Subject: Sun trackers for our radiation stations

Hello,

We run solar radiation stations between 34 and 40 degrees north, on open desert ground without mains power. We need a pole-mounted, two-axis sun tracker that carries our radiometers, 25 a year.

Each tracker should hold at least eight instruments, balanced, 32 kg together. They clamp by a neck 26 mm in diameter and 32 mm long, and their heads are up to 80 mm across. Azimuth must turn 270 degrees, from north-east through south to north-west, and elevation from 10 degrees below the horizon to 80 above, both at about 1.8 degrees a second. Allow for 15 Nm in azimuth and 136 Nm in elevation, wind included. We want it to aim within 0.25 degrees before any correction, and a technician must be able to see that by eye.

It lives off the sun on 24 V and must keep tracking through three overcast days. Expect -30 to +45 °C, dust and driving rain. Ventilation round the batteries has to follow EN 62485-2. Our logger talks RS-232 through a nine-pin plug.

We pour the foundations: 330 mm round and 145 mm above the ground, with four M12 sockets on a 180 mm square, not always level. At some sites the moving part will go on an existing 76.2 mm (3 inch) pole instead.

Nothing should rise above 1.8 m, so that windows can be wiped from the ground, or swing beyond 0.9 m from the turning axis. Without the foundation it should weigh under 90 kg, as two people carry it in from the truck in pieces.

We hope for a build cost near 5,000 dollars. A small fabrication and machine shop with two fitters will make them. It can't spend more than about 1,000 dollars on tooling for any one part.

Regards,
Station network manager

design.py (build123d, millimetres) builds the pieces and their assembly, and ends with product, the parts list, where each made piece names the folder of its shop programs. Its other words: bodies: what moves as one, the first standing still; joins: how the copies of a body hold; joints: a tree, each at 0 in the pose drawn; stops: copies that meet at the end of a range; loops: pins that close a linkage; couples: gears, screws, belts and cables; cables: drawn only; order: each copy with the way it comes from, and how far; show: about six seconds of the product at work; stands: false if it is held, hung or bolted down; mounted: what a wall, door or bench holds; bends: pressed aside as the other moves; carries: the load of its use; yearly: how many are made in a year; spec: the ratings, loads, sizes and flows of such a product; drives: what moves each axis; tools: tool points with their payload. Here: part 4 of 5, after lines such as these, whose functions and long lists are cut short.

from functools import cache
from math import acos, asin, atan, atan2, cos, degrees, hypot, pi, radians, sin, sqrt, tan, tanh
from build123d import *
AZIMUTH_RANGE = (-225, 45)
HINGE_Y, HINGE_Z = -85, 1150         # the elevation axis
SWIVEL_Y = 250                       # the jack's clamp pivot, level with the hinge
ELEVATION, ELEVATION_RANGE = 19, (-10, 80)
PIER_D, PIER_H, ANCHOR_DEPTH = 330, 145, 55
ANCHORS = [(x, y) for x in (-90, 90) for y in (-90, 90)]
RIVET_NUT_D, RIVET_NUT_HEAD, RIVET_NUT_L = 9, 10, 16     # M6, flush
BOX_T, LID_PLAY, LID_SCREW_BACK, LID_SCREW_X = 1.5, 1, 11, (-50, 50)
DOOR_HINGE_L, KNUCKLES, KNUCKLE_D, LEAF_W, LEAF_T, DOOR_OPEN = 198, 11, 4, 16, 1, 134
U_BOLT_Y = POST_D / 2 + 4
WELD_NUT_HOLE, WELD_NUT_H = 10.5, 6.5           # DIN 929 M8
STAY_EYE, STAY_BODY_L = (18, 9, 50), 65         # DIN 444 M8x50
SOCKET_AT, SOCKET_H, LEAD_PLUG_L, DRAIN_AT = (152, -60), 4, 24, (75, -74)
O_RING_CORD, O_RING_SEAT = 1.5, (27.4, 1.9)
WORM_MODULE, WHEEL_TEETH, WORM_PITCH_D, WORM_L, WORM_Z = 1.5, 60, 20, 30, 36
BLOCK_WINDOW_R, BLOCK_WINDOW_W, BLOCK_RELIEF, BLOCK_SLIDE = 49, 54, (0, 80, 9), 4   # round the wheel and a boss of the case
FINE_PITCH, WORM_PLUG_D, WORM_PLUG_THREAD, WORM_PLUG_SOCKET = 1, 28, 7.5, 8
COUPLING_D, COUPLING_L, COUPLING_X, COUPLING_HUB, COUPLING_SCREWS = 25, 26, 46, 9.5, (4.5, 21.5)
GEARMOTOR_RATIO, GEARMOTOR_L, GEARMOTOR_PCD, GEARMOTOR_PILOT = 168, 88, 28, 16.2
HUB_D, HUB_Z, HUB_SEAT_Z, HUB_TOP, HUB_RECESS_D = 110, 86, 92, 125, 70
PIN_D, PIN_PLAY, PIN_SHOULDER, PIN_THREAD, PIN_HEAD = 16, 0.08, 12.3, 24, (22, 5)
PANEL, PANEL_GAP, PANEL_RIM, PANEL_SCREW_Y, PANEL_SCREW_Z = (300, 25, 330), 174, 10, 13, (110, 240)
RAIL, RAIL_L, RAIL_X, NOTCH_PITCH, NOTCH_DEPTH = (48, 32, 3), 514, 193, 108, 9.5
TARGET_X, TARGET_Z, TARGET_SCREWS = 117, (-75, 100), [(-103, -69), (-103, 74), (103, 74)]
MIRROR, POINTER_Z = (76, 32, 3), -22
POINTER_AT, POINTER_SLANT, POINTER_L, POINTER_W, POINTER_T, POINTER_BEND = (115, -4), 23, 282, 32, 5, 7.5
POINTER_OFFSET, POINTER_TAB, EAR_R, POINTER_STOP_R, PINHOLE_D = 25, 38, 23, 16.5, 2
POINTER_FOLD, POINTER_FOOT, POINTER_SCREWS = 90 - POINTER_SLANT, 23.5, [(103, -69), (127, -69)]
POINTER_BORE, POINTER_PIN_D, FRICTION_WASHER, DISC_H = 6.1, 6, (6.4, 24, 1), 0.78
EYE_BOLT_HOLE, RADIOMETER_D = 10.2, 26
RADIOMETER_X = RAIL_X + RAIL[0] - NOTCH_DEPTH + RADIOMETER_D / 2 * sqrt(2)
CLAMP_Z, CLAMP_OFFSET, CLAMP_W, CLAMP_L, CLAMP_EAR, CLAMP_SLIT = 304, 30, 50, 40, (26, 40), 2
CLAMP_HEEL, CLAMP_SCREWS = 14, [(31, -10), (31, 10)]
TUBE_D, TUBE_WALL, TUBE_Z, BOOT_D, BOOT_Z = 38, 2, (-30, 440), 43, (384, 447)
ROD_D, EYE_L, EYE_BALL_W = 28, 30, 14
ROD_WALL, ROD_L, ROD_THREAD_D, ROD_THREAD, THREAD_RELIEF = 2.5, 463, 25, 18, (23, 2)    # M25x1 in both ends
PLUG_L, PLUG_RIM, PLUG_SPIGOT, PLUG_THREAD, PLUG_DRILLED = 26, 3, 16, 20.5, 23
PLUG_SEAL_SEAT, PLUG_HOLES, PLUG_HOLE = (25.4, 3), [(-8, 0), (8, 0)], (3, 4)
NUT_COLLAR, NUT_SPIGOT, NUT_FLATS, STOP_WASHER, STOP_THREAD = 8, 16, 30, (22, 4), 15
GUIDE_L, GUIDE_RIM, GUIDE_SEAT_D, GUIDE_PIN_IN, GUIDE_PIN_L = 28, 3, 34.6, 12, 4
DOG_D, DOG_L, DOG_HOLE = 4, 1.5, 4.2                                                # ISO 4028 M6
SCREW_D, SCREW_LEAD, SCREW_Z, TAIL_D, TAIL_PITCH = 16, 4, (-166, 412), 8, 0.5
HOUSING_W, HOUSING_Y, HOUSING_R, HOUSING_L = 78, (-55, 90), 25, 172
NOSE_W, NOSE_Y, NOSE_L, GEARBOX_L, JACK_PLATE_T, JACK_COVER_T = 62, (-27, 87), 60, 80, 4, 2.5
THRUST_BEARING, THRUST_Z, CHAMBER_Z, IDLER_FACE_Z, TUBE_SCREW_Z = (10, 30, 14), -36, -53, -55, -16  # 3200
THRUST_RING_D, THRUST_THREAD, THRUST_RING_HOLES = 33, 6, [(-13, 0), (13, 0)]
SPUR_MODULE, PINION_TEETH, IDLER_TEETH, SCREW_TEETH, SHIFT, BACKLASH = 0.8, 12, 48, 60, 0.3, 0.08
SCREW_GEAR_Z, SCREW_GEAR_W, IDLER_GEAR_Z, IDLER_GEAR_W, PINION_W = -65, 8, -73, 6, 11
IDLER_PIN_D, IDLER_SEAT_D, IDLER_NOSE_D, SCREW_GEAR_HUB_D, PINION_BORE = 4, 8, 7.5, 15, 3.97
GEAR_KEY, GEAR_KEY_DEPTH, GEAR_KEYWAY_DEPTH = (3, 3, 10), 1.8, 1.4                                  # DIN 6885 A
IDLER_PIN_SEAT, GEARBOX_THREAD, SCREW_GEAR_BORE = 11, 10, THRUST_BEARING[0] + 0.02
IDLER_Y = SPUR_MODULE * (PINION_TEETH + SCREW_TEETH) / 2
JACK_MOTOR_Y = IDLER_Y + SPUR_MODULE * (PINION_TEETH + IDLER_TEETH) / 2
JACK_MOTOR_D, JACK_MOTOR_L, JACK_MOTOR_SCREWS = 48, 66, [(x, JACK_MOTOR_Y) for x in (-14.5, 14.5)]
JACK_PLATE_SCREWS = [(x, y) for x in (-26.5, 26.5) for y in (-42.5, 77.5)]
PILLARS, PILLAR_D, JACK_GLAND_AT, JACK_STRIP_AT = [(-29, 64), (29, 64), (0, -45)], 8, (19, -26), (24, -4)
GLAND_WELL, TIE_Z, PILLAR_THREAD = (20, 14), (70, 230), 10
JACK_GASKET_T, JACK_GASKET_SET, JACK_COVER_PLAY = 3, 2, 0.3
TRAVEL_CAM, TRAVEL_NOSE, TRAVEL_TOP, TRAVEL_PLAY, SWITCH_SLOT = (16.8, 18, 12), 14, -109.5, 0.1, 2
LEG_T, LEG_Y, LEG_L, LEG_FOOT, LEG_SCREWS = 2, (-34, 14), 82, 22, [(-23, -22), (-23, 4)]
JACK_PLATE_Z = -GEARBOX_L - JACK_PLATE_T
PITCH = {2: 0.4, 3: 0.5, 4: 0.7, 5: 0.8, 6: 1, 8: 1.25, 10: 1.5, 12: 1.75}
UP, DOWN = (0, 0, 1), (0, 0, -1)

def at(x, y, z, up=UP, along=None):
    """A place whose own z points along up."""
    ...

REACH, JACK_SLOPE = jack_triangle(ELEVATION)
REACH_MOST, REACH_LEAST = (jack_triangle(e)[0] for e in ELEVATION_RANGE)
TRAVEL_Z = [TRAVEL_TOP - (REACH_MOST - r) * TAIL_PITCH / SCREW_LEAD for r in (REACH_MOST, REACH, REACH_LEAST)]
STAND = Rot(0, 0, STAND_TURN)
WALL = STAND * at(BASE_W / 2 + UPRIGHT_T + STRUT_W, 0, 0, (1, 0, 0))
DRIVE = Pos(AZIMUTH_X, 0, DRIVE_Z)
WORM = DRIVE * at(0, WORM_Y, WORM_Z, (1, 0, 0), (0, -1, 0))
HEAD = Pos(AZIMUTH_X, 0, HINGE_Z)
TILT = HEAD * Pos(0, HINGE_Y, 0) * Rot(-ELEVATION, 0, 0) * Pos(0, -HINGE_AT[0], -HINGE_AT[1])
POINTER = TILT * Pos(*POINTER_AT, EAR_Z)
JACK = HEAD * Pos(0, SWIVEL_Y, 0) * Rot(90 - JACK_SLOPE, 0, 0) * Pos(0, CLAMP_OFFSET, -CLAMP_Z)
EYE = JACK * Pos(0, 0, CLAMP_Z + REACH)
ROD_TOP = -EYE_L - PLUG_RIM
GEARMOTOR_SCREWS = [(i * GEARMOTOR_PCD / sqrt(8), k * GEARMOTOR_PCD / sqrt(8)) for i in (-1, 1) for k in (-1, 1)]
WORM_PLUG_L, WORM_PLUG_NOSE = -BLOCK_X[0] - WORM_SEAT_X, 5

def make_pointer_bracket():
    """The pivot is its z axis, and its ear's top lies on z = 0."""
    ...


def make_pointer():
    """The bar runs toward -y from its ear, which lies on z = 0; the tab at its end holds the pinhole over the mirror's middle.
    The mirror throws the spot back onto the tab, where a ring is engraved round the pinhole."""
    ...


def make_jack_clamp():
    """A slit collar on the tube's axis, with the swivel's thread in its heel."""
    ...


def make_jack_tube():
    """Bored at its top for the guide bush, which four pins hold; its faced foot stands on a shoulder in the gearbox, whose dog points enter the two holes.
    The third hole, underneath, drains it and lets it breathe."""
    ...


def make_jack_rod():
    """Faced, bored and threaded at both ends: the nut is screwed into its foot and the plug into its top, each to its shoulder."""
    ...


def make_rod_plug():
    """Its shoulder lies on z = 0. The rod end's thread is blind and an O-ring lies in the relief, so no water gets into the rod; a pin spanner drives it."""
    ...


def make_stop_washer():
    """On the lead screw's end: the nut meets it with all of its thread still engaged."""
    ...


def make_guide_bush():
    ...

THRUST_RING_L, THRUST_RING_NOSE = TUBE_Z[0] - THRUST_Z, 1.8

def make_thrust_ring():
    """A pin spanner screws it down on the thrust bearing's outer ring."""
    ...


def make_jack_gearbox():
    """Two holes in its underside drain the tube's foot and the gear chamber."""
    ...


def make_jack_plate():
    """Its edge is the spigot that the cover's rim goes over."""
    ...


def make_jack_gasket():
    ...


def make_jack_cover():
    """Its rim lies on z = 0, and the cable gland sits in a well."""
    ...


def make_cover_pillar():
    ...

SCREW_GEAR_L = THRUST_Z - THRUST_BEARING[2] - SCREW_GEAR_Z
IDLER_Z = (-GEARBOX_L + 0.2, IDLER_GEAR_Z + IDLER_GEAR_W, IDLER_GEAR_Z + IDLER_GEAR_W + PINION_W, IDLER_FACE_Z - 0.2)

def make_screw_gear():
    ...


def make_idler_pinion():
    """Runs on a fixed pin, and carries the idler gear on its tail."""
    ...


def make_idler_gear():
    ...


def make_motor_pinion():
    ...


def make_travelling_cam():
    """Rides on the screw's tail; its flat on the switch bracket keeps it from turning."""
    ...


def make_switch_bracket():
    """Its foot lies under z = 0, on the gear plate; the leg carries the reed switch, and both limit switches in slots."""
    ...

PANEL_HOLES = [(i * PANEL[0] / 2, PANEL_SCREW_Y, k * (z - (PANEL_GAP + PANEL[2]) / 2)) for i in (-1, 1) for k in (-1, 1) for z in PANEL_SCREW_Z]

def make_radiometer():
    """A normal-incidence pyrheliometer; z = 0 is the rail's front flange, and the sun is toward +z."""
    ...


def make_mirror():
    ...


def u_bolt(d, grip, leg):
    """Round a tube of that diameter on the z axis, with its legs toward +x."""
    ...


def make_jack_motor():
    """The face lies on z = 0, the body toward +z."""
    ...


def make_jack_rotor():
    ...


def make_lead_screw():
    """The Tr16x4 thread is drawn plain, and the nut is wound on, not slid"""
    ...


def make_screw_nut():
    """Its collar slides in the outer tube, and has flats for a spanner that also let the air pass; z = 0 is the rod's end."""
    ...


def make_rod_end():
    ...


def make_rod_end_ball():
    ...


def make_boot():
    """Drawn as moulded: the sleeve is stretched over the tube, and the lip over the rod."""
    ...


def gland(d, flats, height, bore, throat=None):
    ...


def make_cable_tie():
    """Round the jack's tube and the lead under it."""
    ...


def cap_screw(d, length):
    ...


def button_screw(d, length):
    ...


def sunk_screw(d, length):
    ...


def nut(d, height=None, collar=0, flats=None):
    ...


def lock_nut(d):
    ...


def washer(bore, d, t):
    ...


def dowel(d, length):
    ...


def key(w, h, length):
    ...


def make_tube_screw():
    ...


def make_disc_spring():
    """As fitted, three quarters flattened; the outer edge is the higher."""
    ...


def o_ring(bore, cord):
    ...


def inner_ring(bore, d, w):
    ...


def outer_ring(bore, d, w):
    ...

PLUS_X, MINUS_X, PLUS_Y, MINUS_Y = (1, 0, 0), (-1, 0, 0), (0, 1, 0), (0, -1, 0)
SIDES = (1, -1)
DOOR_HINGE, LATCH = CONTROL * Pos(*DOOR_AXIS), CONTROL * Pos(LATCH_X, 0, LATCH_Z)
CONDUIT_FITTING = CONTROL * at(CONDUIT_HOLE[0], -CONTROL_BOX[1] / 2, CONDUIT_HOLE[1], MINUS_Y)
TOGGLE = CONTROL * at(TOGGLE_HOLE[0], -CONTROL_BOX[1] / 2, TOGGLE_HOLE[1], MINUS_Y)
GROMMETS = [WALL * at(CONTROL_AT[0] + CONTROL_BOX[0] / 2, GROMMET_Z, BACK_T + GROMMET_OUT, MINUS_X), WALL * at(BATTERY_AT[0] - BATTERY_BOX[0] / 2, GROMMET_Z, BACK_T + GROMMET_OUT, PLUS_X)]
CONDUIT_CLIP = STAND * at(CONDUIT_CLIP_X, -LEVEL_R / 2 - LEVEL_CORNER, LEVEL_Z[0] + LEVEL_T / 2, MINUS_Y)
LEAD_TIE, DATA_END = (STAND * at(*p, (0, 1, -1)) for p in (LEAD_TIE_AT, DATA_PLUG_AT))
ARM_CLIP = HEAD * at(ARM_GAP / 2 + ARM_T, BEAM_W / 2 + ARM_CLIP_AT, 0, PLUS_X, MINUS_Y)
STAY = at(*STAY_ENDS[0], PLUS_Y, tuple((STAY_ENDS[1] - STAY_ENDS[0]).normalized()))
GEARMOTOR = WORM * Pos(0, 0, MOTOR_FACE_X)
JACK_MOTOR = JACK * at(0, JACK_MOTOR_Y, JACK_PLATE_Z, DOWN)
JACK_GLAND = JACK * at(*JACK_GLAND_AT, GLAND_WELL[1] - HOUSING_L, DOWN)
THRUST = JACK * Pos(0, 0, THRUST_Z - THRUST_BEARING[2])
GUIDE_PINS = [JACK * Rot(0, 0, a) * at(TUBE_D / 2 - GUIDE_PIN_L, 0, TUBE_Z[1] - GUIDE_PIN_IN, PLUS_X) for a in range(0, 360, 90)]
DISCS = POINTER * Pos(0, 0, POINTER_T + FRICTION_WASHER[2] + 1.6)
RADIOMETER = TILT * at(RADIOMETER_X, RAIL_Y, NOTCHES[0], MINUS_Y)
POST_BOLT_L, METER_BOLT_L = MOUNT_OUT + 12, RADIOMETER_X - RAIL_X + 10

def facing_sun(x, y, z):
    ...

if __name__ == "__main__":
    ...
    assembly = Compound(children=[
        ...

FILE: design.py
        *[facing_sun(x, PANEL[1], z) * button_screw(4, 10) for x, z in TARGET_SCREWS],  # Target screw
        facing_sun(0, PANEL[1], POINTER_Z) * make_mirror(),  # Mirror-1
        POINTER * Pos(0, 0, -1) * make_pointer_bracket(),  # Pointer bracket-1
        *[facing_sun(x, PANEL[1] - POINTER_T, z) * button_screw(4, 14) for x, z in POINTER_SCREWS],  # Pointer bracket screw
        POINTER * Pos(-POINTER_STOP_R, 0, -1 - POINTER_T) * dowel(POINTER_PIN_D, 12),  # Pointer stop pin-1
        *[POINTER * Pos(0, 0, z) * washer(*FRICTION_WASHER) for z in (-1, POINTER_T)],  # Friction washer
        POINTER * Rot(0, 0, -POINTER_SLANT) * make_pointer(),  # Pointer-1
        DISCS * at(0, 0, 0, DOWN) * washer(6.4, 18, 1.6),  # Pressure washer-1
        *[DISCS * at(0, 0, z, way) * make_disc_spring() for z, way in ((0, UP), (2 * DISC_H, DOWN))],  # Disc spring
        DISCS * Pos(0, 0, 2 * DISC_H) * button_screw(6, 25),  # Pointer screw-1
        POINTER * at(0, 0, -1 - POINTER_T, DOWN) * lock_nut(6),  # Pointer nut-1
        RADIOMETER * make_radiometer(),  # Radiometer-1
        RADIOMETER * at(0, 0, -RAIL[1] / 2, UP, MINUS_X) * u_bolt(5, RADIOMETER_D, METER_BOLT_L),  # Radiometer U-bolt-1
        *[RADIOMETER * at(RAIL_X - RADIOMETER_X, s * (RADIOMETER_D + 5) / 2, -RAIL[1] / 2, MINUS_X) * lock_nut(5) for s in SIDES],  # Radiometer nut

        JACK * Pos(0, 0, CLAMP_Z) * make_jack_clamp(),  # Jack clamp-1
        *[JACK * at(CLAMP_EAR[0] / 2, y, CLAMP_Z + z, PLUS_X) * cap_screw(5, 25) for y, z in CLAMP_SCREWS],  # Clamp screw
        JACK * Pos(0, 0, TUBE_Z[0]) * make_jack_tube(),  # Jack tube-1
        JACK * Pos(0, 0, TUBE_Z[1] + GUIDE_RIM - GUIDE_L) * make_guide_bush(),  # Guide bush-1
        *[p * dowel(4, GUIDE_PIN_L) for p in GUIDE_PINS],  # Guide pin
        JACK * Pos(0, 0, BOOT_Z[0]) * make_boot(),  # Wiper boot-1
        *[JACK * Pos(0, 0, z) * make_cable_tie() for z in TIE_Z],  # Cable tie
        EYE * Pos(0, 0, ROD_TOP - ROD_L) * make_jack_rod(),  # Jack rod-1
        EYE * Pos(0, 0, ROD_TOP - ROD_L) * make_screw_nut(),  # Screw nut-1
        EYE * Pos(0, 0, ROD_TOP) * make_rod_plug(),  # Rod plug-1
        EYE * Pos(0, 0, ROD_TOP - THREAD_RELIEF[1] / 2) * o_ring(THREAD_RELIEF[0], O_RING_CORD),  # Plug O-ring-1
        EYE * make_rod_end(),  # Rod end-1
        EYE * at(0, 0, 0, PLUS_X) * make_rod_end_ball(),  # Rod end ball-1
        EYE * Pos(0, 0, -EYE_L) * nut(10, 5),  # Rod end nut-1
        JACK * make_lead_screw(),  # Lead screw-1
        JACK * Pos(0, 0, SCREW_Z[1]) * make_stop_washer(),  # Stop washer-1
        JACK * Pos(0, 0, SCREW_Z[1] + STOP_WASHER[1]) * sunk_screw(6, 16),  # Stop screw-1
        THRUST * outer_ring(*THRUST_BEARING),  # Thrust bearing outer-1
        THRUST * inner_ring(*THRUST_BEARING),  # Thrust bearing inner-1
        JACK * Pos(0, 0, THRUST_Z) * make_thrust_ring(),  # Thrust ring-1
        JACK * make_jack_gearbox(),  # Jack gearbox-1
        *[JACK * at(s * (TUBE_D / 2 + 12 - DOG_L), 0, TUBE_SCREW_Z, (s, 0, 0)) * make_tube_screw() for s in SIDES],  # Tube screw
        JACK * Pos(0, 0, SCREW_GEAR_Z) * make_screw_gear(),  # Screw gear-1
        JACK * at(THRUST_BEARING[0] / 2 - GEAR_KEY_DEPTH, 0, SCREW_GEAR_Z + SCREW_GEAR_L / 2, PLUS_X, UP) * key(*GEAR_KEY),  # Gear key-1
        *[JACK * at(0, 0, SCREW_GEAR_Z - 4 * k, DOWN) * nut(8, 4) for k in (0, 1)],  # Gear nut
        JACK * Pos(0, IDLER_Y, IDLER_FACE_Z + IDLER_PIN_SEAT - 40) * dowel(IDLER_PIN_D, 40),  # Idler pin-1
        JACK * Pos(0, IDLER_Y, IDLER_Z[0]) * Rot(0, 0, 180 / PINION_TEETH) * make_idler_pinion(),  # Idler pinion-1
        JACK * Pos(0, IDLER_Y, IDLER_GEAR_Z) * make_idler_gear(),  # Idler gear-1
        JACK * Pos(0, JACK_MOTOR_Y, JACK_PLATE_Z + 8) * Rot(0, 0, 180 / PINION_TEETH) * make_motor_pinion(),  # Motor pinion-1
        JACK * Pos(0, 0, JACK_PLATE_Z) * make_jack_plate(),  # Jack plate-1
        *[JACK * at(x, y, JACK_PLATE_Z, DOWN) * cap_screw(4, 12) for x, y in JACK_PLATE_SCREWS],  # Jack plate screw
        JACK_MOTOR * make_jack_motor(),  # Jack motor-1
        JACK_MOTOR * make_jack_rotor(),  # Jack rotor-1
        *[JACK * Pos(x, y, -GEARBOX_L) * button_screw(4, 10) for x, y in JACK_MOTOR_SCREWS],  # Jack motor screw
        JACK * Pos(0, 0, JACK_PLATE_Z) * make_switch_bracket(),  # Switch bracket-1
        *[JACK * at(x, y, JACK_PLATE_Z - LEG_T, DOWN) * cap_screw(3, 8) for x, y in LEG_SCREWS],  # Switch bracket screw
        JACK * Pos(0, 0, TRAVEL_Z[1]) * make_travelling_cam(),  # Travelling cam-1
        *[JACK * at(x, y, JACK_PLATE_Z, DOWN) * make_cover_pillar() for x, y in PILLARS],  # Cover pillar
        *[JACK * Pos(x, y, -GEARBOX_L) * button_screw(4, 10) for x, y in PILLARS],  # Pillar screw
        JACK * Pos(0, 0, -GEARBOX_L - JACK_GASKET_T) * make_jack_gasket(),  # Jack gasket-1
        JACK * Pos(0, 0, -GEARBOX_L - JACK_GASKET_SET) * make_jack_cover(),  # Jack cover-1
        *[JACK * at(x, y, -HOUSING_L, DOWN) * button_screw(4, 10) for x, y in PILLARS],  # Jack cover screw
        JACK_GLAND * gland(12, 15, 22, 6.2),  # Jack gland-1
        JACK_GLAND * at(0, 0, -JACK_COVER_T, DOWN) * nut(12, 4, 0, 16),  # Gland nut-1
    ])

# ---------------------------------------------------------------- the product
def n(piece, *numbers):
    """Copies of a piece: one number counts them, two give the first and the last."""
    first, last = (1, numbers[0]) if len(numbers) == 1 else numbers
    return [f"{piece}-{k}" for k in range(first, last + 1)]


def spot(frame, x=0, y=0, z=0):
    return [round(v, 3) for v in (frame * Pos(x, y, z)).position]


def way(frame, direction=UP):
    return [round(v, 6) for v in (frame * Pos(*direction)).position - frame.position]


def put(copies, frame=Location(), direction=UP, travel=40):
    return {"put": [copies] if isinstance(copies, str) else copies, "from": way(frame, direction), "travel": travel}


def put_by(copy, frame, *moves):
    return {"put": [copy], "path": [way(frame, m) for m in moves]}


def group(name, first, *steps):
    return {"group": name, "steps": [{"put": [first] if isinstance(first, str) else first}, *steps]}


def made(name, material, finish, **more):
    return {name: {"folder": name.lower().replace(" ", "_"), "material": material, "finish": finish, **more}}


def bought(name, what, finish=None, material=None, grams=None, **more):
    known = {"finish": finish, "material": material, "grams": grams}
    return {name: {"bought": what, **{k: v for k, v in known.items() if v}, **more}}


def thread(male, d, start, end, pitch=None):
    return {"male": male, "d": d, "pitch": pitch or PITCH[d], "from": list(start), "to": list(end)}


def hinge(name, on_body, moves, frame, point=(0, 0, 0), axis=UP, **more):
    return {"name": name, "type": "hinge", "on": on_body, "moves": moves, "at": spot(frame, *point), "axis": way(frame, axis), **more}


def via(body, frame, *points):
    """Points of a cable on one body; a point may carry the cable's direction there as three more numbers."""
    return [[body, spot(frame, *p[:3]), *([way(frame, p[3:])] if p[3:] else [])] for p in points]


def cable(d, finish, *runs):
    return {"d": d, "finish": finish, "through": [p for run in runs for p in run]}


STEEL, SHEET_STEEL, ALU, SHEET_ALU, SECTION_ALU = "mild steel S235", "steel DC01", "aluminium 6061-T6", "aluminium 5052-H32", "aluminium 6063-T6"
STAINLESS, BRONZE, CASTING = "stainless steel 303", "phosphor bronze", "aluminium A356"
ZINC, BLACK, GREY, BRIGHT = "zinc steel", "#1b1c1f paint", "#a9b1b0 paint", "aluminium"
PANEL_NAME = "thin-film solar panel 12 V 10 W, 300 x 330"
GEARMOTOR_NAME = "36 mm planetary gearbox motor 24 V 5 W, 3000 rpm, 168:1, 1.2 Nm, with tail shaft"
JACK_MOTOR_NAME = "48 mm brushed motor 24 V 57 W, 3.1 A, 3200 rpm, 0.17 Nm, with tail shaft"
SCREW_NAME = "rolled lead screw Tr16x4 with bronze nut, ends machined"
SWITCH_NAME = "sealed subminiature limit switch 5 A with roller lever and 1N5401 bypass diode"
HINGE_NAME = "continuous hinge 32 x 1, 2 mm pin, 198 long"
THRUST_NAME = "sealed double-row angular-contact ball bearing 3200-2RS, 10 x 30 x 14, C0 4.3 kN"
ROD_END_NAME = "spherical rod end M10 male"
WORLD = Location()
STAY_THREAD = thread(True, 8, (STAY_EYE[2], 0, STAY_EYE[1] / 2), (14, 0, STAY_EYE[1] / 2))

pieces = {
    **made("Base plate", STEEL, ZINC), **made("Lower post", STEEL, ZINC), **made("Levelling plate", STEEL, ZINC), **made("Upper post", STEEL, ZINC),
    **made("Upright", STEEL, ZINC), **made("Box strut", STEEL, ZINC),
    **made("Back plate", SHEET_ALU, "#4a4d50 paint"), **made("Sun shield", SHEET_ALU, BRIGHT),
    **made("Control box", SHEET_STEEL, GREY), **made("Control lid", SHEET_STEEL, GREY), **made("Window", "acrylic", "clear"), **made("Lid gasket", "foam", "black foam"),
    **made("Latch lug", STEEL, GREY), **made("Chassis plate", SHEET_ALU, BRIGHT), **made("Controller board", "FR4", "green"), **made("Power board", "FR4", "green"),
    **made("Battery box", SHEET_STEEL, "#7d868c paint"), **made("Battery lid", SHEET_STEEL, "#7d868c paint"),
    **made("Battery pad", "rubber EPDM", "black rubber"), **made("Battery strap", SHEET_STEEL, ZINC), **made("Strap pad", "foam", "black foam"),
    **made("Mount channel", STEEL, BLACK), **made("Mount cap", STEEL, BLACK), **made("Saddle", STEEL, BLACK), **made("Stay lug", STEEL, BLACK), **made("Yoke", STEEL, BLACK),
    **made("Yoke rib", STEEL, BLACK), **made("Yoke shim", "stainless steel 304", "stainless steel"),
    **made("Azimuth case", CASTING, BLACK), **made("Azimuth cover", CASTING, BLACK),
    **made("Output shaft", STAINLESS, "stainless steel"), **made("Worm wheel", BRONZE, "bronze"), **made("Azimuth cam", ALU, BRIGHT),
    **made("Worm", "case-hardening steel 16MnCr5", "steel"), **made("Worm block", ALU, BRIGHT), **made("Mesh eccentric", STAINLESS, "stainless steel"),
    **made("Worm plug", STAINLESS, "stainless steel", threads=[thread(True, WORM_PLUG_D, (0, 0, WORM_PLUG_L), (0, 0, WORM_PLUG_NOSE), FINE_PITCH)]),
    **made("Motor bracket", STEEL, ZINC), **made("Seal sleeve", STAINLESS, "stainless steel"), **made("End washer", STAINLESS, "stainless steel"), **made("Hub", ALU, BRIGHT),
    **made("Head plate", ALU, BRIGHT), **made("Head beam", ALU, BRIGHT), **made("Rear arm", ALU, BRIGHT), **made("Hinge lug", ALU, BRIGHT),
    **made("Pivot pin", STAINLESS, "stainless steel", threads=[thread(True, 10, (0, 0, -2.5), (0, 0, -PIN_THREAD))]), **made("Pivot bush", BRONZE, "bronze"),
    **made("Cheek", ALU, BRIGHT), **made("Carrier", ALU, BRIGHT), **made("Spacer bar", ALU, BRIGHT), **made("Wing plate", ALU, BRIGHT), **made("Spine bar", ALU, BRIGHT), **made("Rail block", ALU, BRIGHT),
    **made("Panel bearer", SECTION_ALU, BRIGHT), **made("Instrument rail", SECTION_ALU, BRIGHT), **made("Rod bracket", ALU, BRIGHT), **made("Eye spacer", STAINLESS, "stainless steel"),
    **made("Target plate", SHEET_ALU, "#3c3f44 paint"), **made("Pointer bracket", SHEET_ALU, BRIGHT), **made("Pointer", SHEET_ALU, BRIGHT),
    **made("Jack clamp", ALU, BRIGHT, threads=[thread(False, 10, (CLAMP_W / 2, -CLAMP_OFFSET, 0), (-CLAMP_W / 2, -CLAMP_OFFSET, 0))]),
    **made("Jack tube", STEEL, ZINC), **made("Stop washer", STAINLESS, "stainless steel"),
    **made("Jack rod", "stainless steel 304", "stainless steel",
           threads=[thread(False, ROD_THREAD_D, (0, 0, a), (0, 0, b), FINE_PITCH) for a, b in ((0, ROD_THREAD), (ROD_L - PLUG_SEAL_SEAT[1], ROD_L - ROD_THREAD))]),
    **made("Rod plug", STAINLESS, "stainless steel", threads=[thread(True, ROD_THREAD_D, (0, 0, -PLUG_SPIGOT), (0, 0, -THREAD_RELIEF[1]), FINE_PITCH)]),
    **made("Guide bush", "acetal (POM)", "black plastic"), **made("Thrust ring", "stainless steel 304", "stainless steel", threads=[thread(True, THRUST_RING_D, (0, 0, THRUST_RING_L), (0, 0, THRUST_RING_NOSE), FINE_PITCH)]),
    **made("Jack gearbox", CASTING, BLACK), **made("Jack plate", ALU, "black anodised aluminium"), **made("Jack cover", "PA12", "#1b1c1f plastic"), **made("Cover pillar", ALU, BRIGHT),
    **made("Jack gasket", "foam", "black foam"),
    **made("Screw gear", "steel C45", "steel"), **made("Idler pinion", BRONZE, "bronze"), **made("Idler gear", "steel C45", "steel"), **made("Motor pinion", "brass C360", "brass"),
    **made("Travelling cam", "brass C360", "brass", threads=[thread(False, TAIL_D, (0, 0, TRAVEL_CAM[2] / 2), (0, 0, -TRAVEL_CAM[2] / 2), TAIL_PITCH)]),
    **made("Switch bracket", SHEET_STEEL, ZINC),

    **bought("Pier", "concrete pier 330 round with four M12 sockets cast in", "#a39e92 paint", "concrete", 29000, threads=[thread(False, 12, (x, y, PIER_H), (x, y, PIER_H - ANCHOR_DEPTH - 3)) for x, y in ANCHORS]),
    **bought("Panel frame", PANEL_NAME, "#17181b paint", ALU, 600, threads=[thread(False, 5, p, (p[0] * (1 - 2 * PANEL_RIM / PANEL[0]), *p[1:])) for p in PANEL_HOLES]),
    **bought("Panel seal", PANEL_NAME, "black rubber", "silicone", 10),
    **bought("Panel laminate", PANEL_NAME, "#2b2e3d plastic", "glass", 900), **bought("Panel backsheet", PANEL_NAME, "#d9d6cf plastic", "PET", 100), **bought("Junction box", PANEL_NAME, "black plastic", "ABS", 50),
    **bought("Radiometer", "normal-incidence pyrheliometer", "chrome", "brass C360", 2000, prop=True),
    **bought("Mirror", "glass mirror 76 x 32 x 3", "#8fa3cf chrome", "glass", 18), **bought("Bubble level", "bull's-eye level 30 mm", "#b9d657 plastic", "acrylic", 9),
    **bought("Battery", "sealed lead-acid battery 12 V 18 Ah", "black plastic", "ABS", 5700),
    **bought("Post U-bolt", "U-bolt M8 for 76 mm tube", ZINC, STEEL, 110, threads=[thread(True, 8, (POST_BOLT_L, s * U_BOLT_Y, 0), (POST_BOLT_L - 35, s * U_BOLT_Y, 0)) for s in SIDES]),
    **bought("Radiometer U-bolt", "U-bolt M5 for 26 mm tube", "stainless steel", "stainless steel 304", 28,
             threads=[thread(True, 5, (METER_BOLT_L, s * (RADIOMETER_D + 5) / 2, 0), (METER_BOLT_L - 25, s * (RADIOMETER_D + 5) / 2, 0)) for s in SIDES]),
    **bought("Turnbuckle", "hexagon turnbuckle body M8 right and left hand, 13 x 65", ZINC, STEEL, 52, threads=[thread(False, 8, (0, 0, 0), (0, 0, STAY_BODY_L))]),
    **bought("Stay eye", "eye bolt DIN 444 LB M8x50", ZINC, STEEL, 28, threads=[STAY_THREAD]), **bought("Left stay eye", "eye bolt DIN 444 LB M8x50, left hand", ZINC, STEEL, 28, threads=[STAY_THREAD]),
    **bought("Left lock nut", "thin nut DIN 439 M8, left hand", "stainless steel", "stainless steel 304", 3, threads=[thread(False, 8, (0, 0, 0), (0, 0, 4))]),
    **bought("Hinge leaf", HINGE_NAME, GREY, STEEL, 35), **bought("Door leaf", HINGE_NAME, GREY, STEEL, 28),
    **bought("Coupling", "Oldham coupling 25 x 26, 4 Nm, bores 10 with keyway and 8", BRIGHT, ALU, 25, threads=[thread(False, 4, (0, -COUPLING_D / 2, z), (0, -4, z)) for z in COUPLING_SCREWS]),
    **bought("Gearmotor", GEARMOTOR_NAME, ZINC, STEEL, 330, threads=[thread(False, 3, (x, y, 0), (x, y, 7)) for x, y in GEARMOTOR_SCREWS]),
    **bought("Gearmotor shaft", GEARMOTOR_NAME, "steel", "steel C45", 15), **bought("Gearmotor rotor", GEARMOTOR_NAME, "copper", "steel C45", 70),
    **bought("Jack motor", JACK_MOTOR_NAME, ZINC, STEEL, 320, threads=[thread(False, 4, (x, 0, 0), (x, 0, 8)) for x, _ in JACK_MOTOR_SCREWS]),
    **bought("Jack rotor", JACK_MOTOR_NAME, "copper", "steel C45", 180),
    **bought("Magnet wheel", "two-pole magnet wheel 20 x 6, slip fit on a 3 mm shaft", "dark grey plastic", "ferrite", 8), **bought("Reed switch", "flanged reed sensor 12 x 22", "black plastic", "PA6", 4),
    **bought("Limit switch", SWITCH_NAME, "black plastic", "PA6", 4), **bought("Switch lever", SWITCH_NAME, "stainless steel", "stainless spring steel 301", 0.2, flexible=True),
    **bought("Terminal strip", "four-way terminal strip 15 A", "white plastic", "PA6", 12),
    **bought("Lead screw", SCREW_NAME, "steel", "steel C45", 680, threads=[thread(True, TAIL_D, (0, 0, SCREW_GEAR_Z + 1.5), (0, 0, SCREW_Z[0]), TAIL_PITCH), thread(False, 6, (0, 0, SCREW_Z[1]), (0, 0, SCREW_Z[1] - STOP_THREAD))]),
    **bought("Screw nut", SCREW_NAME, "bronze", BRONZE, 85, threads=[thread(True, ROD_THREAD_D, (0, 0, NUT_SPIGOT), (0, 0, THREAD_RELIEF[1]), FINE_PITCH)]),
    **bought("Thrust bearing outer", THRUST_NAME, "steel", "bearing steel 100Cr6", 36), **bought("Thrust bearing inner", THRUST_NAME, "steel", "bearing steel 100Cr6", 15),
    **bought("Cover O-ring", "O-ring 255 x 2", "black rubber", "rubber NBR", 3), **bought("Battery probe", "self-adhesive temperature probe, NTC 10k B3950 1%", "black plastic", "PA6", 3),
    **bought("Rod end", ROD_END_NAME, ZINC, STEEL, 48, threads=[thread(True, 10, (0, 0, -18), (0, 0, -48))]), **bought("Rod end ball", ROD_END_NAME, "chrome", "bearing steel 100Cr6", 16),
    **bought("Wiper boot", "rod wiper boot 38 / 28", "black rubber", "rubber CR", 25), **bought("Shaft seal", "lip seal 32 x 42 x 7", "black rubber", "rubber NBR", 6),
    **bought("Preload spring", "wave washer for preloading a 47 mm bearing, 130 N at 2 mm", "steel", "spring steel", 2, flexible=True),
    **bought("Disc spring", "disc spring DIN 2093 A 12.5 x 6.2 x 0.7, 660 N", "stainless steel", "stainless spring steel 301", 0.5),
    **bought("Friction washer", "fibre washer 6.4 x 24 x 1", "#7a3b2a plastic", "vulcanised fibre", 0.5), **bought("Pressure washer", "large washer ISO 7093 M6", "stainless steel", "stainless steel 304", 3),
    **bought("Side pad", "self-adhesive half-round sponge rubber strip 20 x 5, 80 long", "black foam", "foam", 1),
    **bought("Fuse holder", "in-line blade fuse holder with 7.5 A fuse and adhesive base", "black plastic", "PA6", 10),
    **bought("Rivet nut", "rivet nut M6 with small countersunk head", ZINC, STEEL, 3, set=True, threads=[thread(False, 6, (0, 0, -6), (0, 0, -RIVET_NUT_L))]),
    **bought("Blind nut", "closed-end self-clinching nut M4", "stainless steel", "stainless steel 303", 2, threads=[thread(False, 4, (0, 0, -0.9), (0, 0, 7))]),
    **bought("Weld nut", "weld nut DIN 929 M8", BLACK, STEEL, 6, threads=[thread(False, 8, (0, 0, -0.9), (0, 0, WELD_NUT_H))]),
    **bought("Tube screw", "dog-point set screw ISO 4028 M6x12", "stainless steel", "stainless steel 304", 2, threads=[thread(True, 6, (0, 0, 0), (0, 0, DOG_L - 12))]),
    **bought("Toggle seal", "sealing washer 12 x 18 x 2", "black rubber", "rubber EPDM", 0.4), **bought("Box seal", "sealing washer 6 x 18 x 1", "black rubber", "rubber EPDM", 0.3),
    **bought("Fitting seal", "sealing washer 20 x 26 x 2", "black rubber", "rubber EPDM", 0.6), **bought("Grommet", "grommet for a 14 mm hole", "black rubber", "rubber EPDM", 1),
    **bought("Conduit fitting", "liquid-tight fitting M20 for 18 mm flexible conduit", "grey plastic", "PA6", 20, threads=[thread(True, 20, (0, 0, 0), (0, 0, -8), 1.5)]),
    **bought("Fitting nut", "gland lock nut M20x1.5", "grey plastic", "PA6", 2, threads=[thread(False, 20, (0, 0, 0), (0, 0, 4), 1.5)]),
    **bought("Case socket", "sealed four-pin keyed panel socket M12, 4 A, with M16 thread", "chrome", "brass C360", 18, threads=[thread(True, 16, (0, 0, 0), (0, 0, -10), 1.5), thread(True, 12, (0, 0, SOCKET_H), (0, 0, SOCKET_H + 9), 1)]),
    **bought("Lead plug", "moulded four-pin keyed cable plug M12, 4 A", "black plastic", "PA6", 10, threads=[thread(False, 12, (0, 0, 0), (0, 0, 9), 1)]), **bought("Jack gland", "GLAND M12"),
    **bought("Gland nut", "gland lock nut M12x1.5", "black plastic", "PA6", 1, threads=[thread(False, 12, (0, 0, 0), (0, 0, 4), 1.5)]),
    **bought("Power toggle", "sealed toggle switch 24 V 15 A, 12 mm bush", "chrome", "brass C360", 25, threads=[thread(True, 12, (0, 0, -BOX_T), (0, 0, 7), 0.75)]),
    **bought("Toggle nut", "panel nut M12x0.75", "chrome", "brass C360", 2, threads=[thread(False, 12, (0, 0, 0), (0, 0, 2.5), 0.75)]),
    **bought("Conduit clip", "P-clip 18 mm", "stainless steel", "stainless steel 304", 9), **bought("Cable clip", "P-clip 5 mm", "stainless steel", "stainless steel 304", 4),
    **bought("Cable tie", "UV-proof cable tie 200 x 4.8", "black plastic", "PA6", 1, flexible=True),
    **bought("Conduit tie", "grey cable tie 120 x 4.8", "grey plastic", "PA6", 0.6, flexible=True), **bought("Lead tie", "white cable tie 120 x 4.8", "white plastic", "PA6", 0.4, flexible=True),
    **bought("Data plug", "nine-pin D-shell cable plug with hood", "black plastic", "ABS", 20),
    **bought("Shaft key", "parallel key DIN 6885 A 8x7x20", "steel", "steel C45", 8), **bought("Gear key", "parallel key DIN 6885 A 3x3x10", "steel", "steel C45", 0.7),
    **bought("Worm key", "parallel key DIN 6885 A 3x3x8", "steel", "steel C45", 0.5),

    **{name: {"bought": size, **({} if size.split()[0] in ("BEARING", "ORING", "ISO2338") else {"finish": "stainless steel"})} for size, names in {
        "BEARING 6005": ["Main bearing outer", "Main bearing inner"], "BEARING 6000": ["Worm bearing outer", "Worm bearing inner"],
        "ROD M12x130": ["Anchor stud"], "ROD M10x80": ["Levelling stud"], "ISO7089 M12": ["Anchor washer"], "ISO4032 M12": ["Anchor nut"], "ISO4032 M10": ["Levelling nut"],
        "ISO7040 M5": ["Rail nut", "Radiometer nut"], "ISO7040 M6": ["Rod bracket nut", "Spine nut", "Pointer nut"], "ISO7040 M8": ["U-bolt nut", "Stay nut"], "ISO7040 M10": ["Pivot nut", "Eye nut"],
        "ISO4032 M2": ["Switch nut"], "ISO4035 M8": ["Stay lock nut"], "ISO4035 M10": ["Rod end nut"], "ISO4035 M8x0.5": ["Gear nut"], "CLINCH M4": ["Clinch nut", "Shield nut"], "CLINCH M5": ["Strap nut"], "STANDOFF M3x15": ["Standoff"], "ORING 25x1.5": ["Sleeve O-ring"], "ORING 23x1.5": ["Plug O-ring"],
        "ISO7380 M4x6": ["Battery lid screw"], "ISO7380 M4x8": ["Shield screw", "Lid screw", "Latch screw"], "ISO7380 M4x10": ["Cam screw", "Target screw", "Jack motor screw", "Pillar screw", "Jack cover screw"], "ISO7380 M4x14": ["Pointer bracket screw"],
        "ISO7380 M5x8": ["Strap screw"], "ISO7380 M5x10": ["Clip screw", "Panel screw"], "ISO7380 M5x16": ["Rail screw", "Rail block screw"], "ISO7380 M6x20": ["Box screw"], "ISO7380 M6x25": ["Pointer screw"],
        "ISO7380 M6x50": ["Rod bracket screw"], "ISO10642 M6x16": ["Stop screw"], "ISO10642 M6x50": ["Spine screw"],
        "ISO4762 M2x12": ["Switch screw"], "ISO4762 M3x8": ["Board screw", "Gearmotor screw", "Switch bracket screw", "Strip screw"], "ISO4762 M3x10": ["Reed screw"],
        "ISO4762 M4x12": ["Bracket screw", "Jack plate screw"], "ISO4762 M4x45": ["Block screw"], "ISO4762 M4x50": ["Eccentric screw"], "ISO4762 M5x25": ["Clamp screw"], "ISO4762 M5x65": ["Case screw"],
        "ISO4762 M6x60": ["Cheek screw"], "ISO4762 M6x70": ["Rail bolt"], "ISO4762 M8x20": ["End screw"], "ISO4762 M8x25": ["Flange screw"],
        "ISO4017 M8x20": ["Foot screw", "Yoke screw"], "ISO4017 M8x30": ["Stay bolt"], "ISO4017 M10x55": ["Eye bolt"],
        "ISO4026 M4x6": ["Coupling screw"], "ISO4026 M4x8": ["Wheel set screw", "Plug set screw"],
        "ISO2338 6x12": ["Pointer stop pin"], "ISO2338 4x4": ["Guide pin"], "ISO2338 4x40": ["Idler pin"], "ISO2338 5x12": ["Cheek dowel"], "ISO2338 6x20": ["Stop pin"],
    }.items() for name in names},
}

bodies = {
    "frame": ["Pier-1"],
    "head": ["Output shaft-1", *n("Main bearing inner", 2), *n("Shaft key", 2), "Worm wheel-1", "Wheel set screw-1", "Stop pin-1", "Azimuth cam-1", *n("Cam screw", 2), "Seal sleeve-1", "Sleeve O-ring-1", "Hub-1",
             "End washer-1", "End screw-1", "Head plate-1", "Head beam-1", *n("Rear arm", 2), *n("Hinge lug", 2), *n("Flange screw", 4), "Bubble level-1", *n("Pivot pin", 2), *n("Pivot nut", 2),
             *n("Pivot bush", 3, 4), "Cable clip-1", "Clip screw-2"],
    "worm": ["Worm-1", "Worm key-1", *n("Worm bearing inner", 2), "Coupling-1", *n("Coupling screw", 2), "Gearmotor shaft-1"],
    "azimuth rotor": ["Gearmotor rotor-1", "Magnet wheel-1"],
    "platform": [*n("Cheek", 2), *n("Cheek dowel", 4), *n("Pivot bush", 2), "Carrier-1", *n("Spacer bar", 2), "Wing plate-1", *n("Panel bearer", 2), *n("Cheek screw", 6), *n("Instrument rail", 2), *n("Rail screw", 6),
                 *n("Spine bar", 2), *n("Spine screw", 6), *n("Spine nut", 6), *n("Rail block", 2), *n("Rail block screw", 6), *n("Rail bolt", 4),
                 *n("Rail nut", 6), *n("Rod bracket", 2), *n("Rod bracket screw", 4), *n("Rod bracket nut", 4), *n("Eye spacer", 2), "Eye bolt-1", "Eye nut-1", "Rod end ball-1", *n("Panel frame", 2),
                 *n("Panel seal", 2), *n("Panel laminate", 2), *n("Panel backsheet", 2), *n("Junction box", 2), *n("Panel screw", 8), "Target plate-1", *n("Target screw", 3), "Mirror-1", "Pointer bracket-1", *n("Pointer bracket screw", 2),
                 "Pointer stop pin-1", *n("Friction washer", 2), "Pressure washer-1", *n("Disc spring", 2), "Pointer screw-1", "Pointer nut-1", "Radiometer-1", "Radiometer U-bolt-1", *n("Radiometer nut", 2)],
    "pointer": ["Pointer-1"],
    "jack": ["Jack clamp-1", *n("Clamp screw", 2), *n("Pivot pin", 3, 4), "Jack tube-1", "Guide bush-1", *n("Guide pin", 4), "Wiper boot-1", *n("Cable tie", 2), "Thrust bearing outer-1", "Thrust ring-1", "Jack gearbox-1", *n("Tube screw", 2),
             "Idler pin-1", "Jack plate-1", *n("Jack plate screw", 4), "Jack motor-1", *n("Jack motor screw", 2), "Switch bracket-1", *n("Switch bracket screw", 2), *n("Limit switch", 3, 4),
             *n("Switch lever", 3, 4), *n("Switch screw", 5, 8), *n("Switch nut", 4), "Reed switch-2", *n("Reed screw", 3, 4), "Terminal strip-2", *n("Strip screw", 3, 4), *n("Cover pillar", 3), *n("Pillar screw", 3),
             "Jack gasket-1", "Jack cover-1", *n("Jack cover screw", 3), "Jack gland-1", "Gland nut-1"],
    "rod": ["Jack rod-1", "Screw nut-1", "Rod plug-1", "Plug O-ring-1", "Rod end-1", "Rod end nut-1"],
    "screw": ["Lead screw-1", "Stop washer-1", "Stop screw-1", "Thrust bearing inner-1", "Screw gear-1", "Gear key-1", *n("Gear nut", 2)],
    "idler": ["Idler pinion-1", "Idler gear-1"],
    "jack rotor": ["Jack rotor-1", "Motor pinion-1", "Magnet wheel-2"],
    "limit cam": ["Travelling cam-1"],
    "door": ["Control lid-1", "Window-1", "Lid gasket-1", "Door leaf-1"],
    "latch": ["Latch screw-1"],
}

# Medium thread locker holds the jack's pivot pins, the thrust ring, all set screws and every screw inside the drives. The jack's tube is bedded in sealant above its drain
# The rod's nut and plug are tightened to 40 Nm with high-strength thread locker; the screw turns them with 3.7 Nm at most
# Worm, spur gears and lead screw are packed with synthetic gear grease with PTFE, NLGI 2, for -40 to +80 C
joins = [[a, b, how] for how, pairs in {
    # MIG fillets on the steel; TIG on the aluminium head
    "weld": [("Lower post-1", "Base plate-1"), ("Levelling plate-1", "Lower post-1"), ("Upper post-1", "Levelling plate-2"), *[(u, "Base plate-1") for u in n("Upright", 2)],
             *[(s, u) for s in n("Box strut", 2) for u in n("Upright", 2)], *[(p, "Mount channel-1") for p in ("Mount cap-1", "Saddle-1", "Saddle-2", "Stay lug-1", *n("Weld nut", 4))], ("Yoke rib-1", "Yoke-1"),
             ("Latch lug-1", "Control box-1"), ("Door leaf-1", "Control lid-1"),
             *[(p, "Head beam-1") for p in ("Head plate-1", *n("Rear arm", 2), *n("Hinge lug", 2))]],
    # standoffs and clinch, blind, shield and strap nuts are self-clinching: the sheet flows into their undercut
    "press": [*[(s, "Chassis plate-1") for s in n("Standoff", 12)], *[(c, "Control box-1") for c in n("Blind nut", 2)], *[(c, "Battery box-1") for c in n("Clinch nut", 2)],
              *[(c, "Back plate-1") for c in n("Shield nut", 4) + n("Strap nut", 2)], *[(p, "Jack tube-1") for p in n("Guide pin", 4)],
              *zip(n("Cheek dowel", 4), [f"Cheek-{k}" for k in (1, 1, 2, 2)]), ("Shaft seal-1", "Azimuth cover-1"),
              *[(b, "Output shaft-1") for b in n("Main bearing inner", 2)], ("Stop pin-1", "Worm wheel-1"),
              *[(b, "Worm-1") for b in n("Worm bearing inner", 2)],
              *zip(n("Pivot bush", 4), n("Cheek", 2) + n("Rear arm", 2)), ("Pointer stop pin-1", "Pointer bracket-1"),
              ("Thrust bearing inner-1", "Lead screw-1"), ("Idler pin-1", "Jack gearbox-1"), ("Idler gear-1", "Idler pinion-1"),
              ("Motor pinion-1", "Jack rotor-1"),
              ("Wiper boot-1", "Jack tube-1")],  # the boot is stretched over the tube
    # rivet nuts are upset behind the wall by their setting tool
    "stake": [*zip(n("Rivet nut", 6), [f"Box strut-{k}" for k in (1, 2, 1, 2, 1, 1)])],
    "glue": [("Window-1", "Control lid-1"), ("Lid gasket-1", "Control lid-1"), ("Jack gasket-1", "Jack gearbox-1"), ("Fuse holder-1", "Battery strap-1"), ("Strap pad-1", "Battery strap-1"), *[(p, "Battery box-1") for p in n("Battery pad", 2) + n("Side pad", 4)], ("Mirror-1", "Target plate-1"), ("Bubble level-1", "Head beam-1"),
             ("Battery probe-1", "Battery strap-1"), ("Magnet wheel-1", "Gearmotor rotor-1"), ("Magnet wheel-2", "Jack rotor-1"),
             *zip(n("Panel seal", 2), n("Panel frame", 2)), *zip(n("Panel laminate", 2), n("Panel seal", 2)), *zip(n("Panel backsheet", 2), n("Panel laminate", 2)), *zip(n("Junction box", 2), n("Panel backsheet", 2))],
    "tie": [*[(t, "Jack tube-1") for t in n("Cable tie", 2)]],
    "clamp": [("Jack clamp-1", "Jack tube-1")],
}.items() for a, b in pairs]

STROKE = [round(r - REACH, 1) for r in (REACH_LEAST, REACH_MOST)]
LATCH_TURNS = 12
joints = [
    # the limit switches open 2 degrees past the ends of azimuth and at the ends of the stroke; the stops lie 6 degrees and 4 mm past the ends (the jack's nut meets the thrust ring or the stop washer)
    hinge("azimuth", "frame", "head", DRIVE, (0, 0, HUB_Z), range=list(AZIMUTH_RANGE)),
    hinge("elevation", "head", "platform", HEAD, (0, HINGE_Y, 0), MINUS_X, range=[e - ELEVATION for e in ELEVATION_RANGE]),
    hinge("pointer fold", "platform", "pointer", POINTER, range=[-POINTER_FOLD, 0], holds_by=["Friction washer-1", "Pointer-1"]),
    hinge("worm", "frame", "worm", WORM),
    hinge("azimuth rotor", "frame", "azimuth rotor", GEARMOTOR, (0, 0, GEARMOTOR_L / 2)),
    hinge("jack swivel", "head", "jack", HEAD, (0, SWIVEL_Y, 0), MINUS_X),
    {"name": "jack stroke", "type": "slide", "on": "jack", "moves": "rod", "at": spot(JACK, 0, 0, TUBE_Z[1]), "axis": way(JACK), "range": STROKE},
    hinge("jack screw", "jack", "screw", THRUST),
    hinge("idler", "jack", "idler", JACK, (0, IDLER_Y, IDLER_GEAR_Z)),
    hinge("jack rotor", "jack", "jack rotor", JACK, (0, JACK_MOTOR_Y, JACK_PLATE_Z)),
    {"name": "limit cam", "type": "slide", "on": "jack", "moves": "limit cam", "at": spot(JACK, 0, 0, TRAVEL_Z[1]), "axis": way(JACK), "range": [s * TAIL_PITCH / SCREW_LEAD for s in STROKE]},
    {"name": "latch", "type": "screw", "on": "frame", "moves": "latch", "at": spot(LATCH), "axis": way(LATCH), "pitch": PITCH[4], "range": [0, LATCH_TURNS * 360], "comes_out": True},
    hinge("door", "frame", "door", DOOR_HINGE, axis=MINUS_Y, range=[0, DOOR_OPEN], after={"latch": LATCH_TURNS * 360}, holds_by="hand"),
]

couples = [
    {"follows": "worm", "drive": "azimuth", "ratio": WHEEL_TEETH, "between": ["Worm-1", "Worm wheel-1"]},
    {"follows": "azimuth rotor", "drive": "worm", "ratio": GEARMOTOR_RATIO, "between": ["Gearmotor rotor-1", "Gearmotor shaft-1"], "unit": True},
    {"follows": "jack screw", "drive": "jack stroke", "ratio": -360 / SCREW_LEAD, "between": ["Lead screw-1", "Screw nut-1"], "unit": True},
    {"follows": "idler", "drive": "jack screw", "ratio": -SCREW_TEETH / PINION_TEETH, "between": ["Idler pinion-1", "Screw gear-1"]},
    {"follows": "jack rotor", "drive": "idler", "ratio": -IDLER_TEETH / PINION_TEETH, "between": ["Motor pinion-1", "Idler gear-1"]},
    {"follows": "limit cam", "drive": "jack screw", "ratio": -TAIL_PITCH / 360, "between": ["Travelling cam-1", "Lead screw-1"]},
]

order = [
    {"put": ["Pier-1"]}, put(n("Anchor stud", 4), travel=60), put(n("Anchor nut", 4), travel=60), put(n("Anchor washer", 4), travel=60),
    group("stand", "Base plate-1", put("Lower post-1"), put("Levelling plate-1"), put("Upright-1", STAND, MINUS_Y), put("Upright-2", STAND, PLUS_Y), put(n("Box strut", 2), WALL), put(n("Rivet nut", 6), WALL)),
    put("@stand", travel=60), put(n("Anchor washer", 5, 8)), put(n("Anchor nut", 5, 8)),
    put(n("Levelling stud", 3), travel=40), put(n("Levelling nut", 3), WORLD, DOWN, 20), put(n("Levelling nut", 4, 6), travel=70), put(n("Levelling nut", 7, 9)),
    group("upper post", "Levelling plate-2", put("Upper post-1")), put("@upper post"), put(n("Levelling nut", 10, 12)),
    put("Conduit clip-1", CONDUIT_CLIP), put("Clip screw-1", CONDUIT_CLIP),
    group("mount", "Mount channel-1", put(n("Weld nut", 2), WORLD, MINUS_Y, 20), put(n("Weld nut", 3, 4), WORLD, PLUS_Y, 20), put(n("Saddle", 2), WORLD, MINUS_X, 70), put("Mount cap-1"), put("Stay lug-1", WORLD, PLUS_X)),
    put("@mount", travel=170), put(n("Post U-bolt", 3), WORLD, MINUS_X, 130), put(n("U-bolt nut", 6), WORLD, PLUS_X, 20),

    group("azimuth drive", "Azimuth case-1",
          group("output", "Output shaft-1", put("Shaft key-1", WORLD, PLUS_X),
                group("wheel", "Worm wheel-1", put("Stop pin-1")), put("@wheel", WORLD, DOWN, 60), put("Wheel set screw-1", WORLD, PLUS_X),
                put("Azimuth cam-1", travel=80), put(n("Cam screw", 2)), put(["Main bearing outer-2", "Main bearing inner-2"], travel=70),
                put(["Main bearing outer-1", "Main bearing inner-1"], WORLD, DOWN, 20)),
          put("@output", travel=60),
          group("worm set", "Worm block-1",
                group("worm", "Worm-1", put(["Worm bearing outer-1", "Worm bearing inner-1"], WORM, DOWN), put(["Worm bearing outer-2", "Worm bearing inner-2"], WORM)),
                put("@worm", WORM, DOWN, 110), put("Worm plug-1", WORM, DOWN, 15), put("Plug set screw-1", WORLD, PLUS_Y, 15), put("Worm key-1"), put("Coupling-1", WORM), put("Coupling screw-1"),
                group("gearmotor", ["Gearmotor-1", "Gearmotor shaft-1", "Gearmotor rotor-1"], put("Magnet wheel-1", WORM), put("Motor bracket-1", WORM, DOWN), put(n("Gearmotor screw", 4), WORM, DOWN, 10)),
                put("@gearmotor", WORM), put("Coupling screw-2")),
          put_by("@worm set", WORLD, (0, BLOCK_SLIDE, 0), (0, 0, 60)), put(n("Mesh eccentric", 2), travel=50), put(n("Eccentric screw", 2), travel=60), put(n("Block screw", 4), travel=50), put(n("Bracket screw", 2), travel=50),
          put(["Limit switch-1", "Switch lever-1"]), put(["Limit switch-2", "Switch lever-2"]), put(n("Switch screw", 4)), put("Reed switch-1"), put(n("Reed screw", 2)),
          put("Terminal strip-1", travel=50), put(n("Strip screw", 2), travel=50), put("Case socket-1", WORLD, DOWN), put("Cover O-ring-1", travel=80), put("Preload spring-1", travel=60),
          group("cover", "Azimuth cover-1", put("Shaft seal-1", WORLD, DOWN)), put("@cover", travel=80), put(n("Case screw", 6), WORLD, DOWN, 70),
          put("Sleeve O-ring-1", travel=60), put("Seal sleeve-1", travel=60), put("Shaft key-2", WORLD, PLUS_X), put("Hub-1"), put("End washer-1"), put("End screw-1"),
          group("yoke", "Yoke-1", put("Yoke rib-1", WORLD, DOWN)), put("@yoke", WORLD, DOWN), put(n("Foot screw", 4), WORLD, DOWN, 30)),
    put("@azimuth drive", travel=100), put(n("Yoke shim", 2), WORLD, MINUS_X, 60), put(n("Yoke screw", 2), WORLD, PLUS_Y), put(n("Yoke screw", 3, 4), WORLD, MINUS_Y),
    group("stay", "Turnbuckle-1", group("lower eye", "Stay eye-1", put("Stay lock nut-1", STAY, PLUS_X, 30)), put("@lower eye", STAY, MINUS_X, 30),
          group("upper eye", "Left stay eye-1", put("Left lock nut-1", STAY, MINUS_X, 30)), put("@upper eye", STAY, PLUS_X, 30)),
    put("@stay", STAY), put(n("Stay bolt", 2), STAY), put(n("Stay nut", 2), STAY, DOWN, 20), put("Lead plug-1", WORLD, DOWN, 20),

    group("head", "Head beam-1", put("Head plate-1", WORLD, DOWN), put(n("Rear arm", 2), WORLD, PLUS_Y), put(n("Hinge lug", 2), WORLD, MINUS_Y),
          put_by("Pivot bush-3", WORLD, (-14, 0, 0), (0, 0, 40)), put_by("Pivot bush-4", WORLD, (14, 0, 0), (0, 0, 40))),
    put("@head"), put(n("Flange screw", 4), travel=70), put("Bubble level-1"), put("Cable clip-1", ARM_CLIP), put("Clip screw-2", ARM_CLIP),

    group("platform", "Carrier-1", put(n("Spine bar", 2), TILT, MINUS_Y), put(n("Rod bracket", 2), TILT, PLUS_Y), put(n("Rod bracket screw", 4), TILT, MINUS_Y, 60), put(n("Rod bracket nut", 4), TILT, PLUS_Y),
          *[step for k in (1, 2) for step in (group(f"cheek {k}", f"Cheek-{k}", put(n("Cheek dowel", 2 * k - 1, 2 * k), TILT, MINUS_Y, 15)), put(f"@cheek {k}", TILT, PLUS_Y))],
          put(n("Spacer bar", 2), TILT, MINUS_Y), put("Wing plate-1", TILT, MINUS_Y), put(n("Panel bearer", 2), TILT, MINUS_Y), put(n("Cheek screw", 6), TILT, MINUS_Y, 70),
          put(n("Spine screw", 6), TILT, MINUS_Y, 60), put(n("Spine nut", 6), TILT, PLUS_Y, 20), put("Rail block-1", TILT, PLUS_X, 80), put("Rail block-2", TILT, MINUS_X, 80), put(n("Rail block screw", 6), TILT, MINUS_Y),
          put("Pivot bush-1", TILT, MINUS_X), put("Pivot bush-2", TILT, PLUS_X), put(n("Instrument rail", 2), TILT, PLUS_Y), put(n("Rail screw", 6), TILT, MINUS_Y),
          *[put_by(c, TILT, (0, 14, 0), (60 if k < 3 else -60, 0, 0)) for k, c in enumerate(n("Rail nut", 6)[::-1])],
          put(n("Rail bolt", 2), TILT, PLUS_X, 120), put(n("Rail bolt", 3, 4), TILT, MINUS_X, 120),
          put("Target plate-1", TILT, MINUS_Y), put(n("Target screw", 3), TILT, MINUS_Y), put("Mirror-1", TILT, MINUS_Y)),
    put("@platform", TILT, MINUS_Y, 100), put("Pivot pin-1", WORLD, PLUS_X, 45), put("Pivot pin-2", WORLD, MINUS_X, 45), put("Pivot nut-1", WORLD, MINUS_X, 20), put("Pivot nut-2", WORLD, PLUS_X, 20),

    group("jack", "Jack gearbox-1", put("Idler pin-1", JACK, DOWN),
          group("screw", "Lead screw-1", put(["Thrust bearing outer-1", "Thrust bearing inner-1"], JACK, DOWN, 140), put("Gear key-1", JACK, PLUS_X)),
          put("@screw", JACK, UP, 170), put("Thrust ring-1", JACK, UP, 470), put("Screw gear-1", JACK, DOWN, 125), put("Gear nut-1", JACK, DOWN, 110), put("Gear nut-2", JACK, DOWN, 110),
          group("idler", "Idler pinion-1", put("Idler gear-1", JACK, DOWN)), put("@idler", JACK, DOWN, 120),
          group("motor plate", "Jack plate-1", put(n("Cover pillar", 3), JACK, DOWN), put(n("Pillar screw", 3), JACK),
                group("jack motor", ["Jack motor-1", "Jack rotor-1"], put("Motor pinion-1", JACK), put("Magnet wheel-2", JACK, DOWN)),
                put("@jack motor", JACK, DOWN), put(n("Jack motor screw", 2), JACK), put("Terminal strip-2", JACK, DOWN), put(n("Strip screw", 3, 4), JACK, DOWN)),
          put("@motor plate", JACK, DOWN, 110), put(n("Jack plate screw", 4), JACK, DOWN), put("Travelling cam-1", JACK, DOWN, 70),
          group("switches", "Switch bracket-1", put(["Limit switch-3", "Switch lever-3"], JACK, PLUS_X), put(["Limit switch-4", "Switch lever-4"], JACK, PLUS_X), put(n("Switch screw", 5, 8), JACK, PLUS_X),
                put(n("Switch nut", 4), JACK, MINUS_X, 10), put("Reed switch-2", JACK, PLUS_X), put(n("Reed screw", 3, 4), JACK, PLUS_X)),
          put("@switches", JACK, MINUS_X, 50), put(n("Switch bracket screw", 2), JACK, DOWN), put("Jack gasket-1", JACK, DOWN, 100),
          group("jack cover", "Jack cover-1", put("Jack gland-1", JACK, DOWN), put("Gland nut-1", JACK, UP, 100)), put("@jack cover", JACK, DOWN, 100), put(n("Jack cover screw", 3), JACK, DOWN),
          put("Screw nut-1", JACK, UP, 160), put("Stop washer-1", JACK), put("Stop screw-1", JACK),
          group("rod", "Jack rod-1", group("plug", "Rod plug-1", put("Plug O-ring-1", JACK, DOWN)), put("@plug", JACK)),
          group("tube", "Jack tube-1", put("Guide bush-1", JACK), *[put(c, p, UP, 10) for c, p in zip(n("Guide pin", 4), GUIDE_PINS)]),
          put("@rod", JACK, UP, 160), put("@tube", JACK, UP, 800), put("Tube screw-1", JACK, PLUS_X), put("Tube screw-2", JACK, MINUS_X),
          put("Jack clamp-1", JACK, UP, 490), put(n("Clamp screw", 2), JACK, PLUS_X), put("Wiper boot-1", JACK, UP, 380),
          group("rod end", ["Rod end-1", "Rod end ball-1"], put("Rod end nut-1", JACK, DOWN)), put("@rod end", JACK)),
    put("@jack", JACK, PLUS_Y, 120), put("Pivot pin-3", WORLD, PLUS_X, 45), put("Pivot pin-4", WORLD, MINUS_X, 45),
    put(n("Eye spacer", 2), TILT), put("Eye bolt-1", TILT, PLUS_X, 60), put("Eye nut-1", TILT, MINUS_X), {"put": n("Cable tie", 2), "in_place": "tied"},

    *[put([f"Panel frame-{k}", f"Panel seal-{k}", f"Panel laminate-{k}", f"Panel backsheet-{k}", f"Junction box-{k}"], TILT, MINUS_Y) for k in (1, 2)], put(n("Panel screw", 4), TILT, PLUS_X, 20), put(n("Panel screw", 5, 8), TILT, MINUS_X, 20),
    group("pointer", "Pointer bracket-1", put("Pointer stop pin-1", TILT), put("Friction washer-1", TILT), put("Pointer-1", TILT), put("Friction washer-2", TILT), put("Pressure washer-1", TILT),
          put("Disc spring-1", TILT), put("Disc spring-2", TILT), put("Pointer screw-1", TILT), put("Pointer nut-1", TILT, DOWN)),
    put("@pointer", TILT, MINUS_Y), put(n("Pointer bracket screw", 2), TILT, MINUS_Y),
    put("Radiometer-1", TILT, PLUS_X), put("Radiometer U-bolt-1", TILT, PLUS_X, 90), put(n("Radiometer nut", 2), TILT, MINUS_X, 20),

    group("back plate", "Back plate-1", put(n("Shield nut", 4), WALL), put(n("Strap nut", 2), WALL, DOWN)), put("@back plate", WALL),
    group("control box", "Control box-1", put("Latch lug-1", WALL, PLUS_X), put(n("Blind nut", 2), WALL, PLUS_X, 10), put("Grommet-1", GROMMETS[0], UP, 10),
          group("chassis", "Chassis plate-1", put(n("Standoff", 12), WALL, DOWN, 20)), put("@chassis", WALL, UP, 160),
          put("Fitting seal-1", CONDUIT_FITTING), put("Conduit fitting-1", CONDUIT_FITTING), put("Fitting nut-1", CONDUIT_FITTING, DOWN, 15), put("Power toggle-1", TOGGLE, DOWN, 30), put("Toggle seal-1", TOGGLE), put("Toggle nut-1", TOGGLE)),
    put(n("Box seal", 4), WALL), put("@control box", WALL, UP, 200), put(n("Box screw", 4), WALL),
    put_by("Controller board-1", WALL, (0, 0, 3), (3.5, 0, 0), (0, 0, 150)), put_by("Power board-1", WALL, (0, 0, 15), (3.5, 20, 0), (0, 0, 150)), put(n("Board screw", 12), WALL, UP, 12),
    group("control lid", "Control lid-1", put(["Hinge leaf-1", "Door leaf-1"], WALL, DOWN), put("Window-1", WALL, DOWN), put("Lid gasket-1", WALL, DOWN)),
    put("@control lid", WALL, UP, 60), put(n("Lid screw", 2), WALL, MINUS_X, 10), put("Latch screw-1", WALL, UP, 10),
    group("battery box", "Battery box-1", put(n("Clinch nut", 2), WALL, MINUS_Y, 10), put("Grommet-2", GROMMETS[1], UP, 10),
          put("Battery pad-1", WALL, UP, 170), put("Battery pad-2", WALL, PLUS_Y, 10), put(n("Side pad", 2), WALL, MINUS_X, 10), put(n("Side pad", 3, 4), WALL, PLUS_X, 10)),
    put("@battery box", WALL, UP, 200), put(n("Box screw", 5, 6), WALL), put("Battery-1", WALL, UP, 170), put("Battery-2", WALL, UP, 100),
    group("strap", "Battery strap-1", put(["Fuse holder-1", "Battery probe-1"], WALL, PLUS_Y), put("Strap pad-1", WALL, DOWN, 10)), put("@strap", WALL, UP, 170), put(n("Strap screw", 2), WALL), put("Battery lid-1", WALL),
    put(n("Battery lid screw", 2), WALL, PLUS_Y, 10), put("Sun shield-1", WALL, PLUS_Y), put(n("Shield screw", 4), WALL, DOWN, 15),
    put("Data plug-1", DATA_END), {"put": ["Conduit tie-1", "Lead tie-1"], "in_place": "tied"},
]
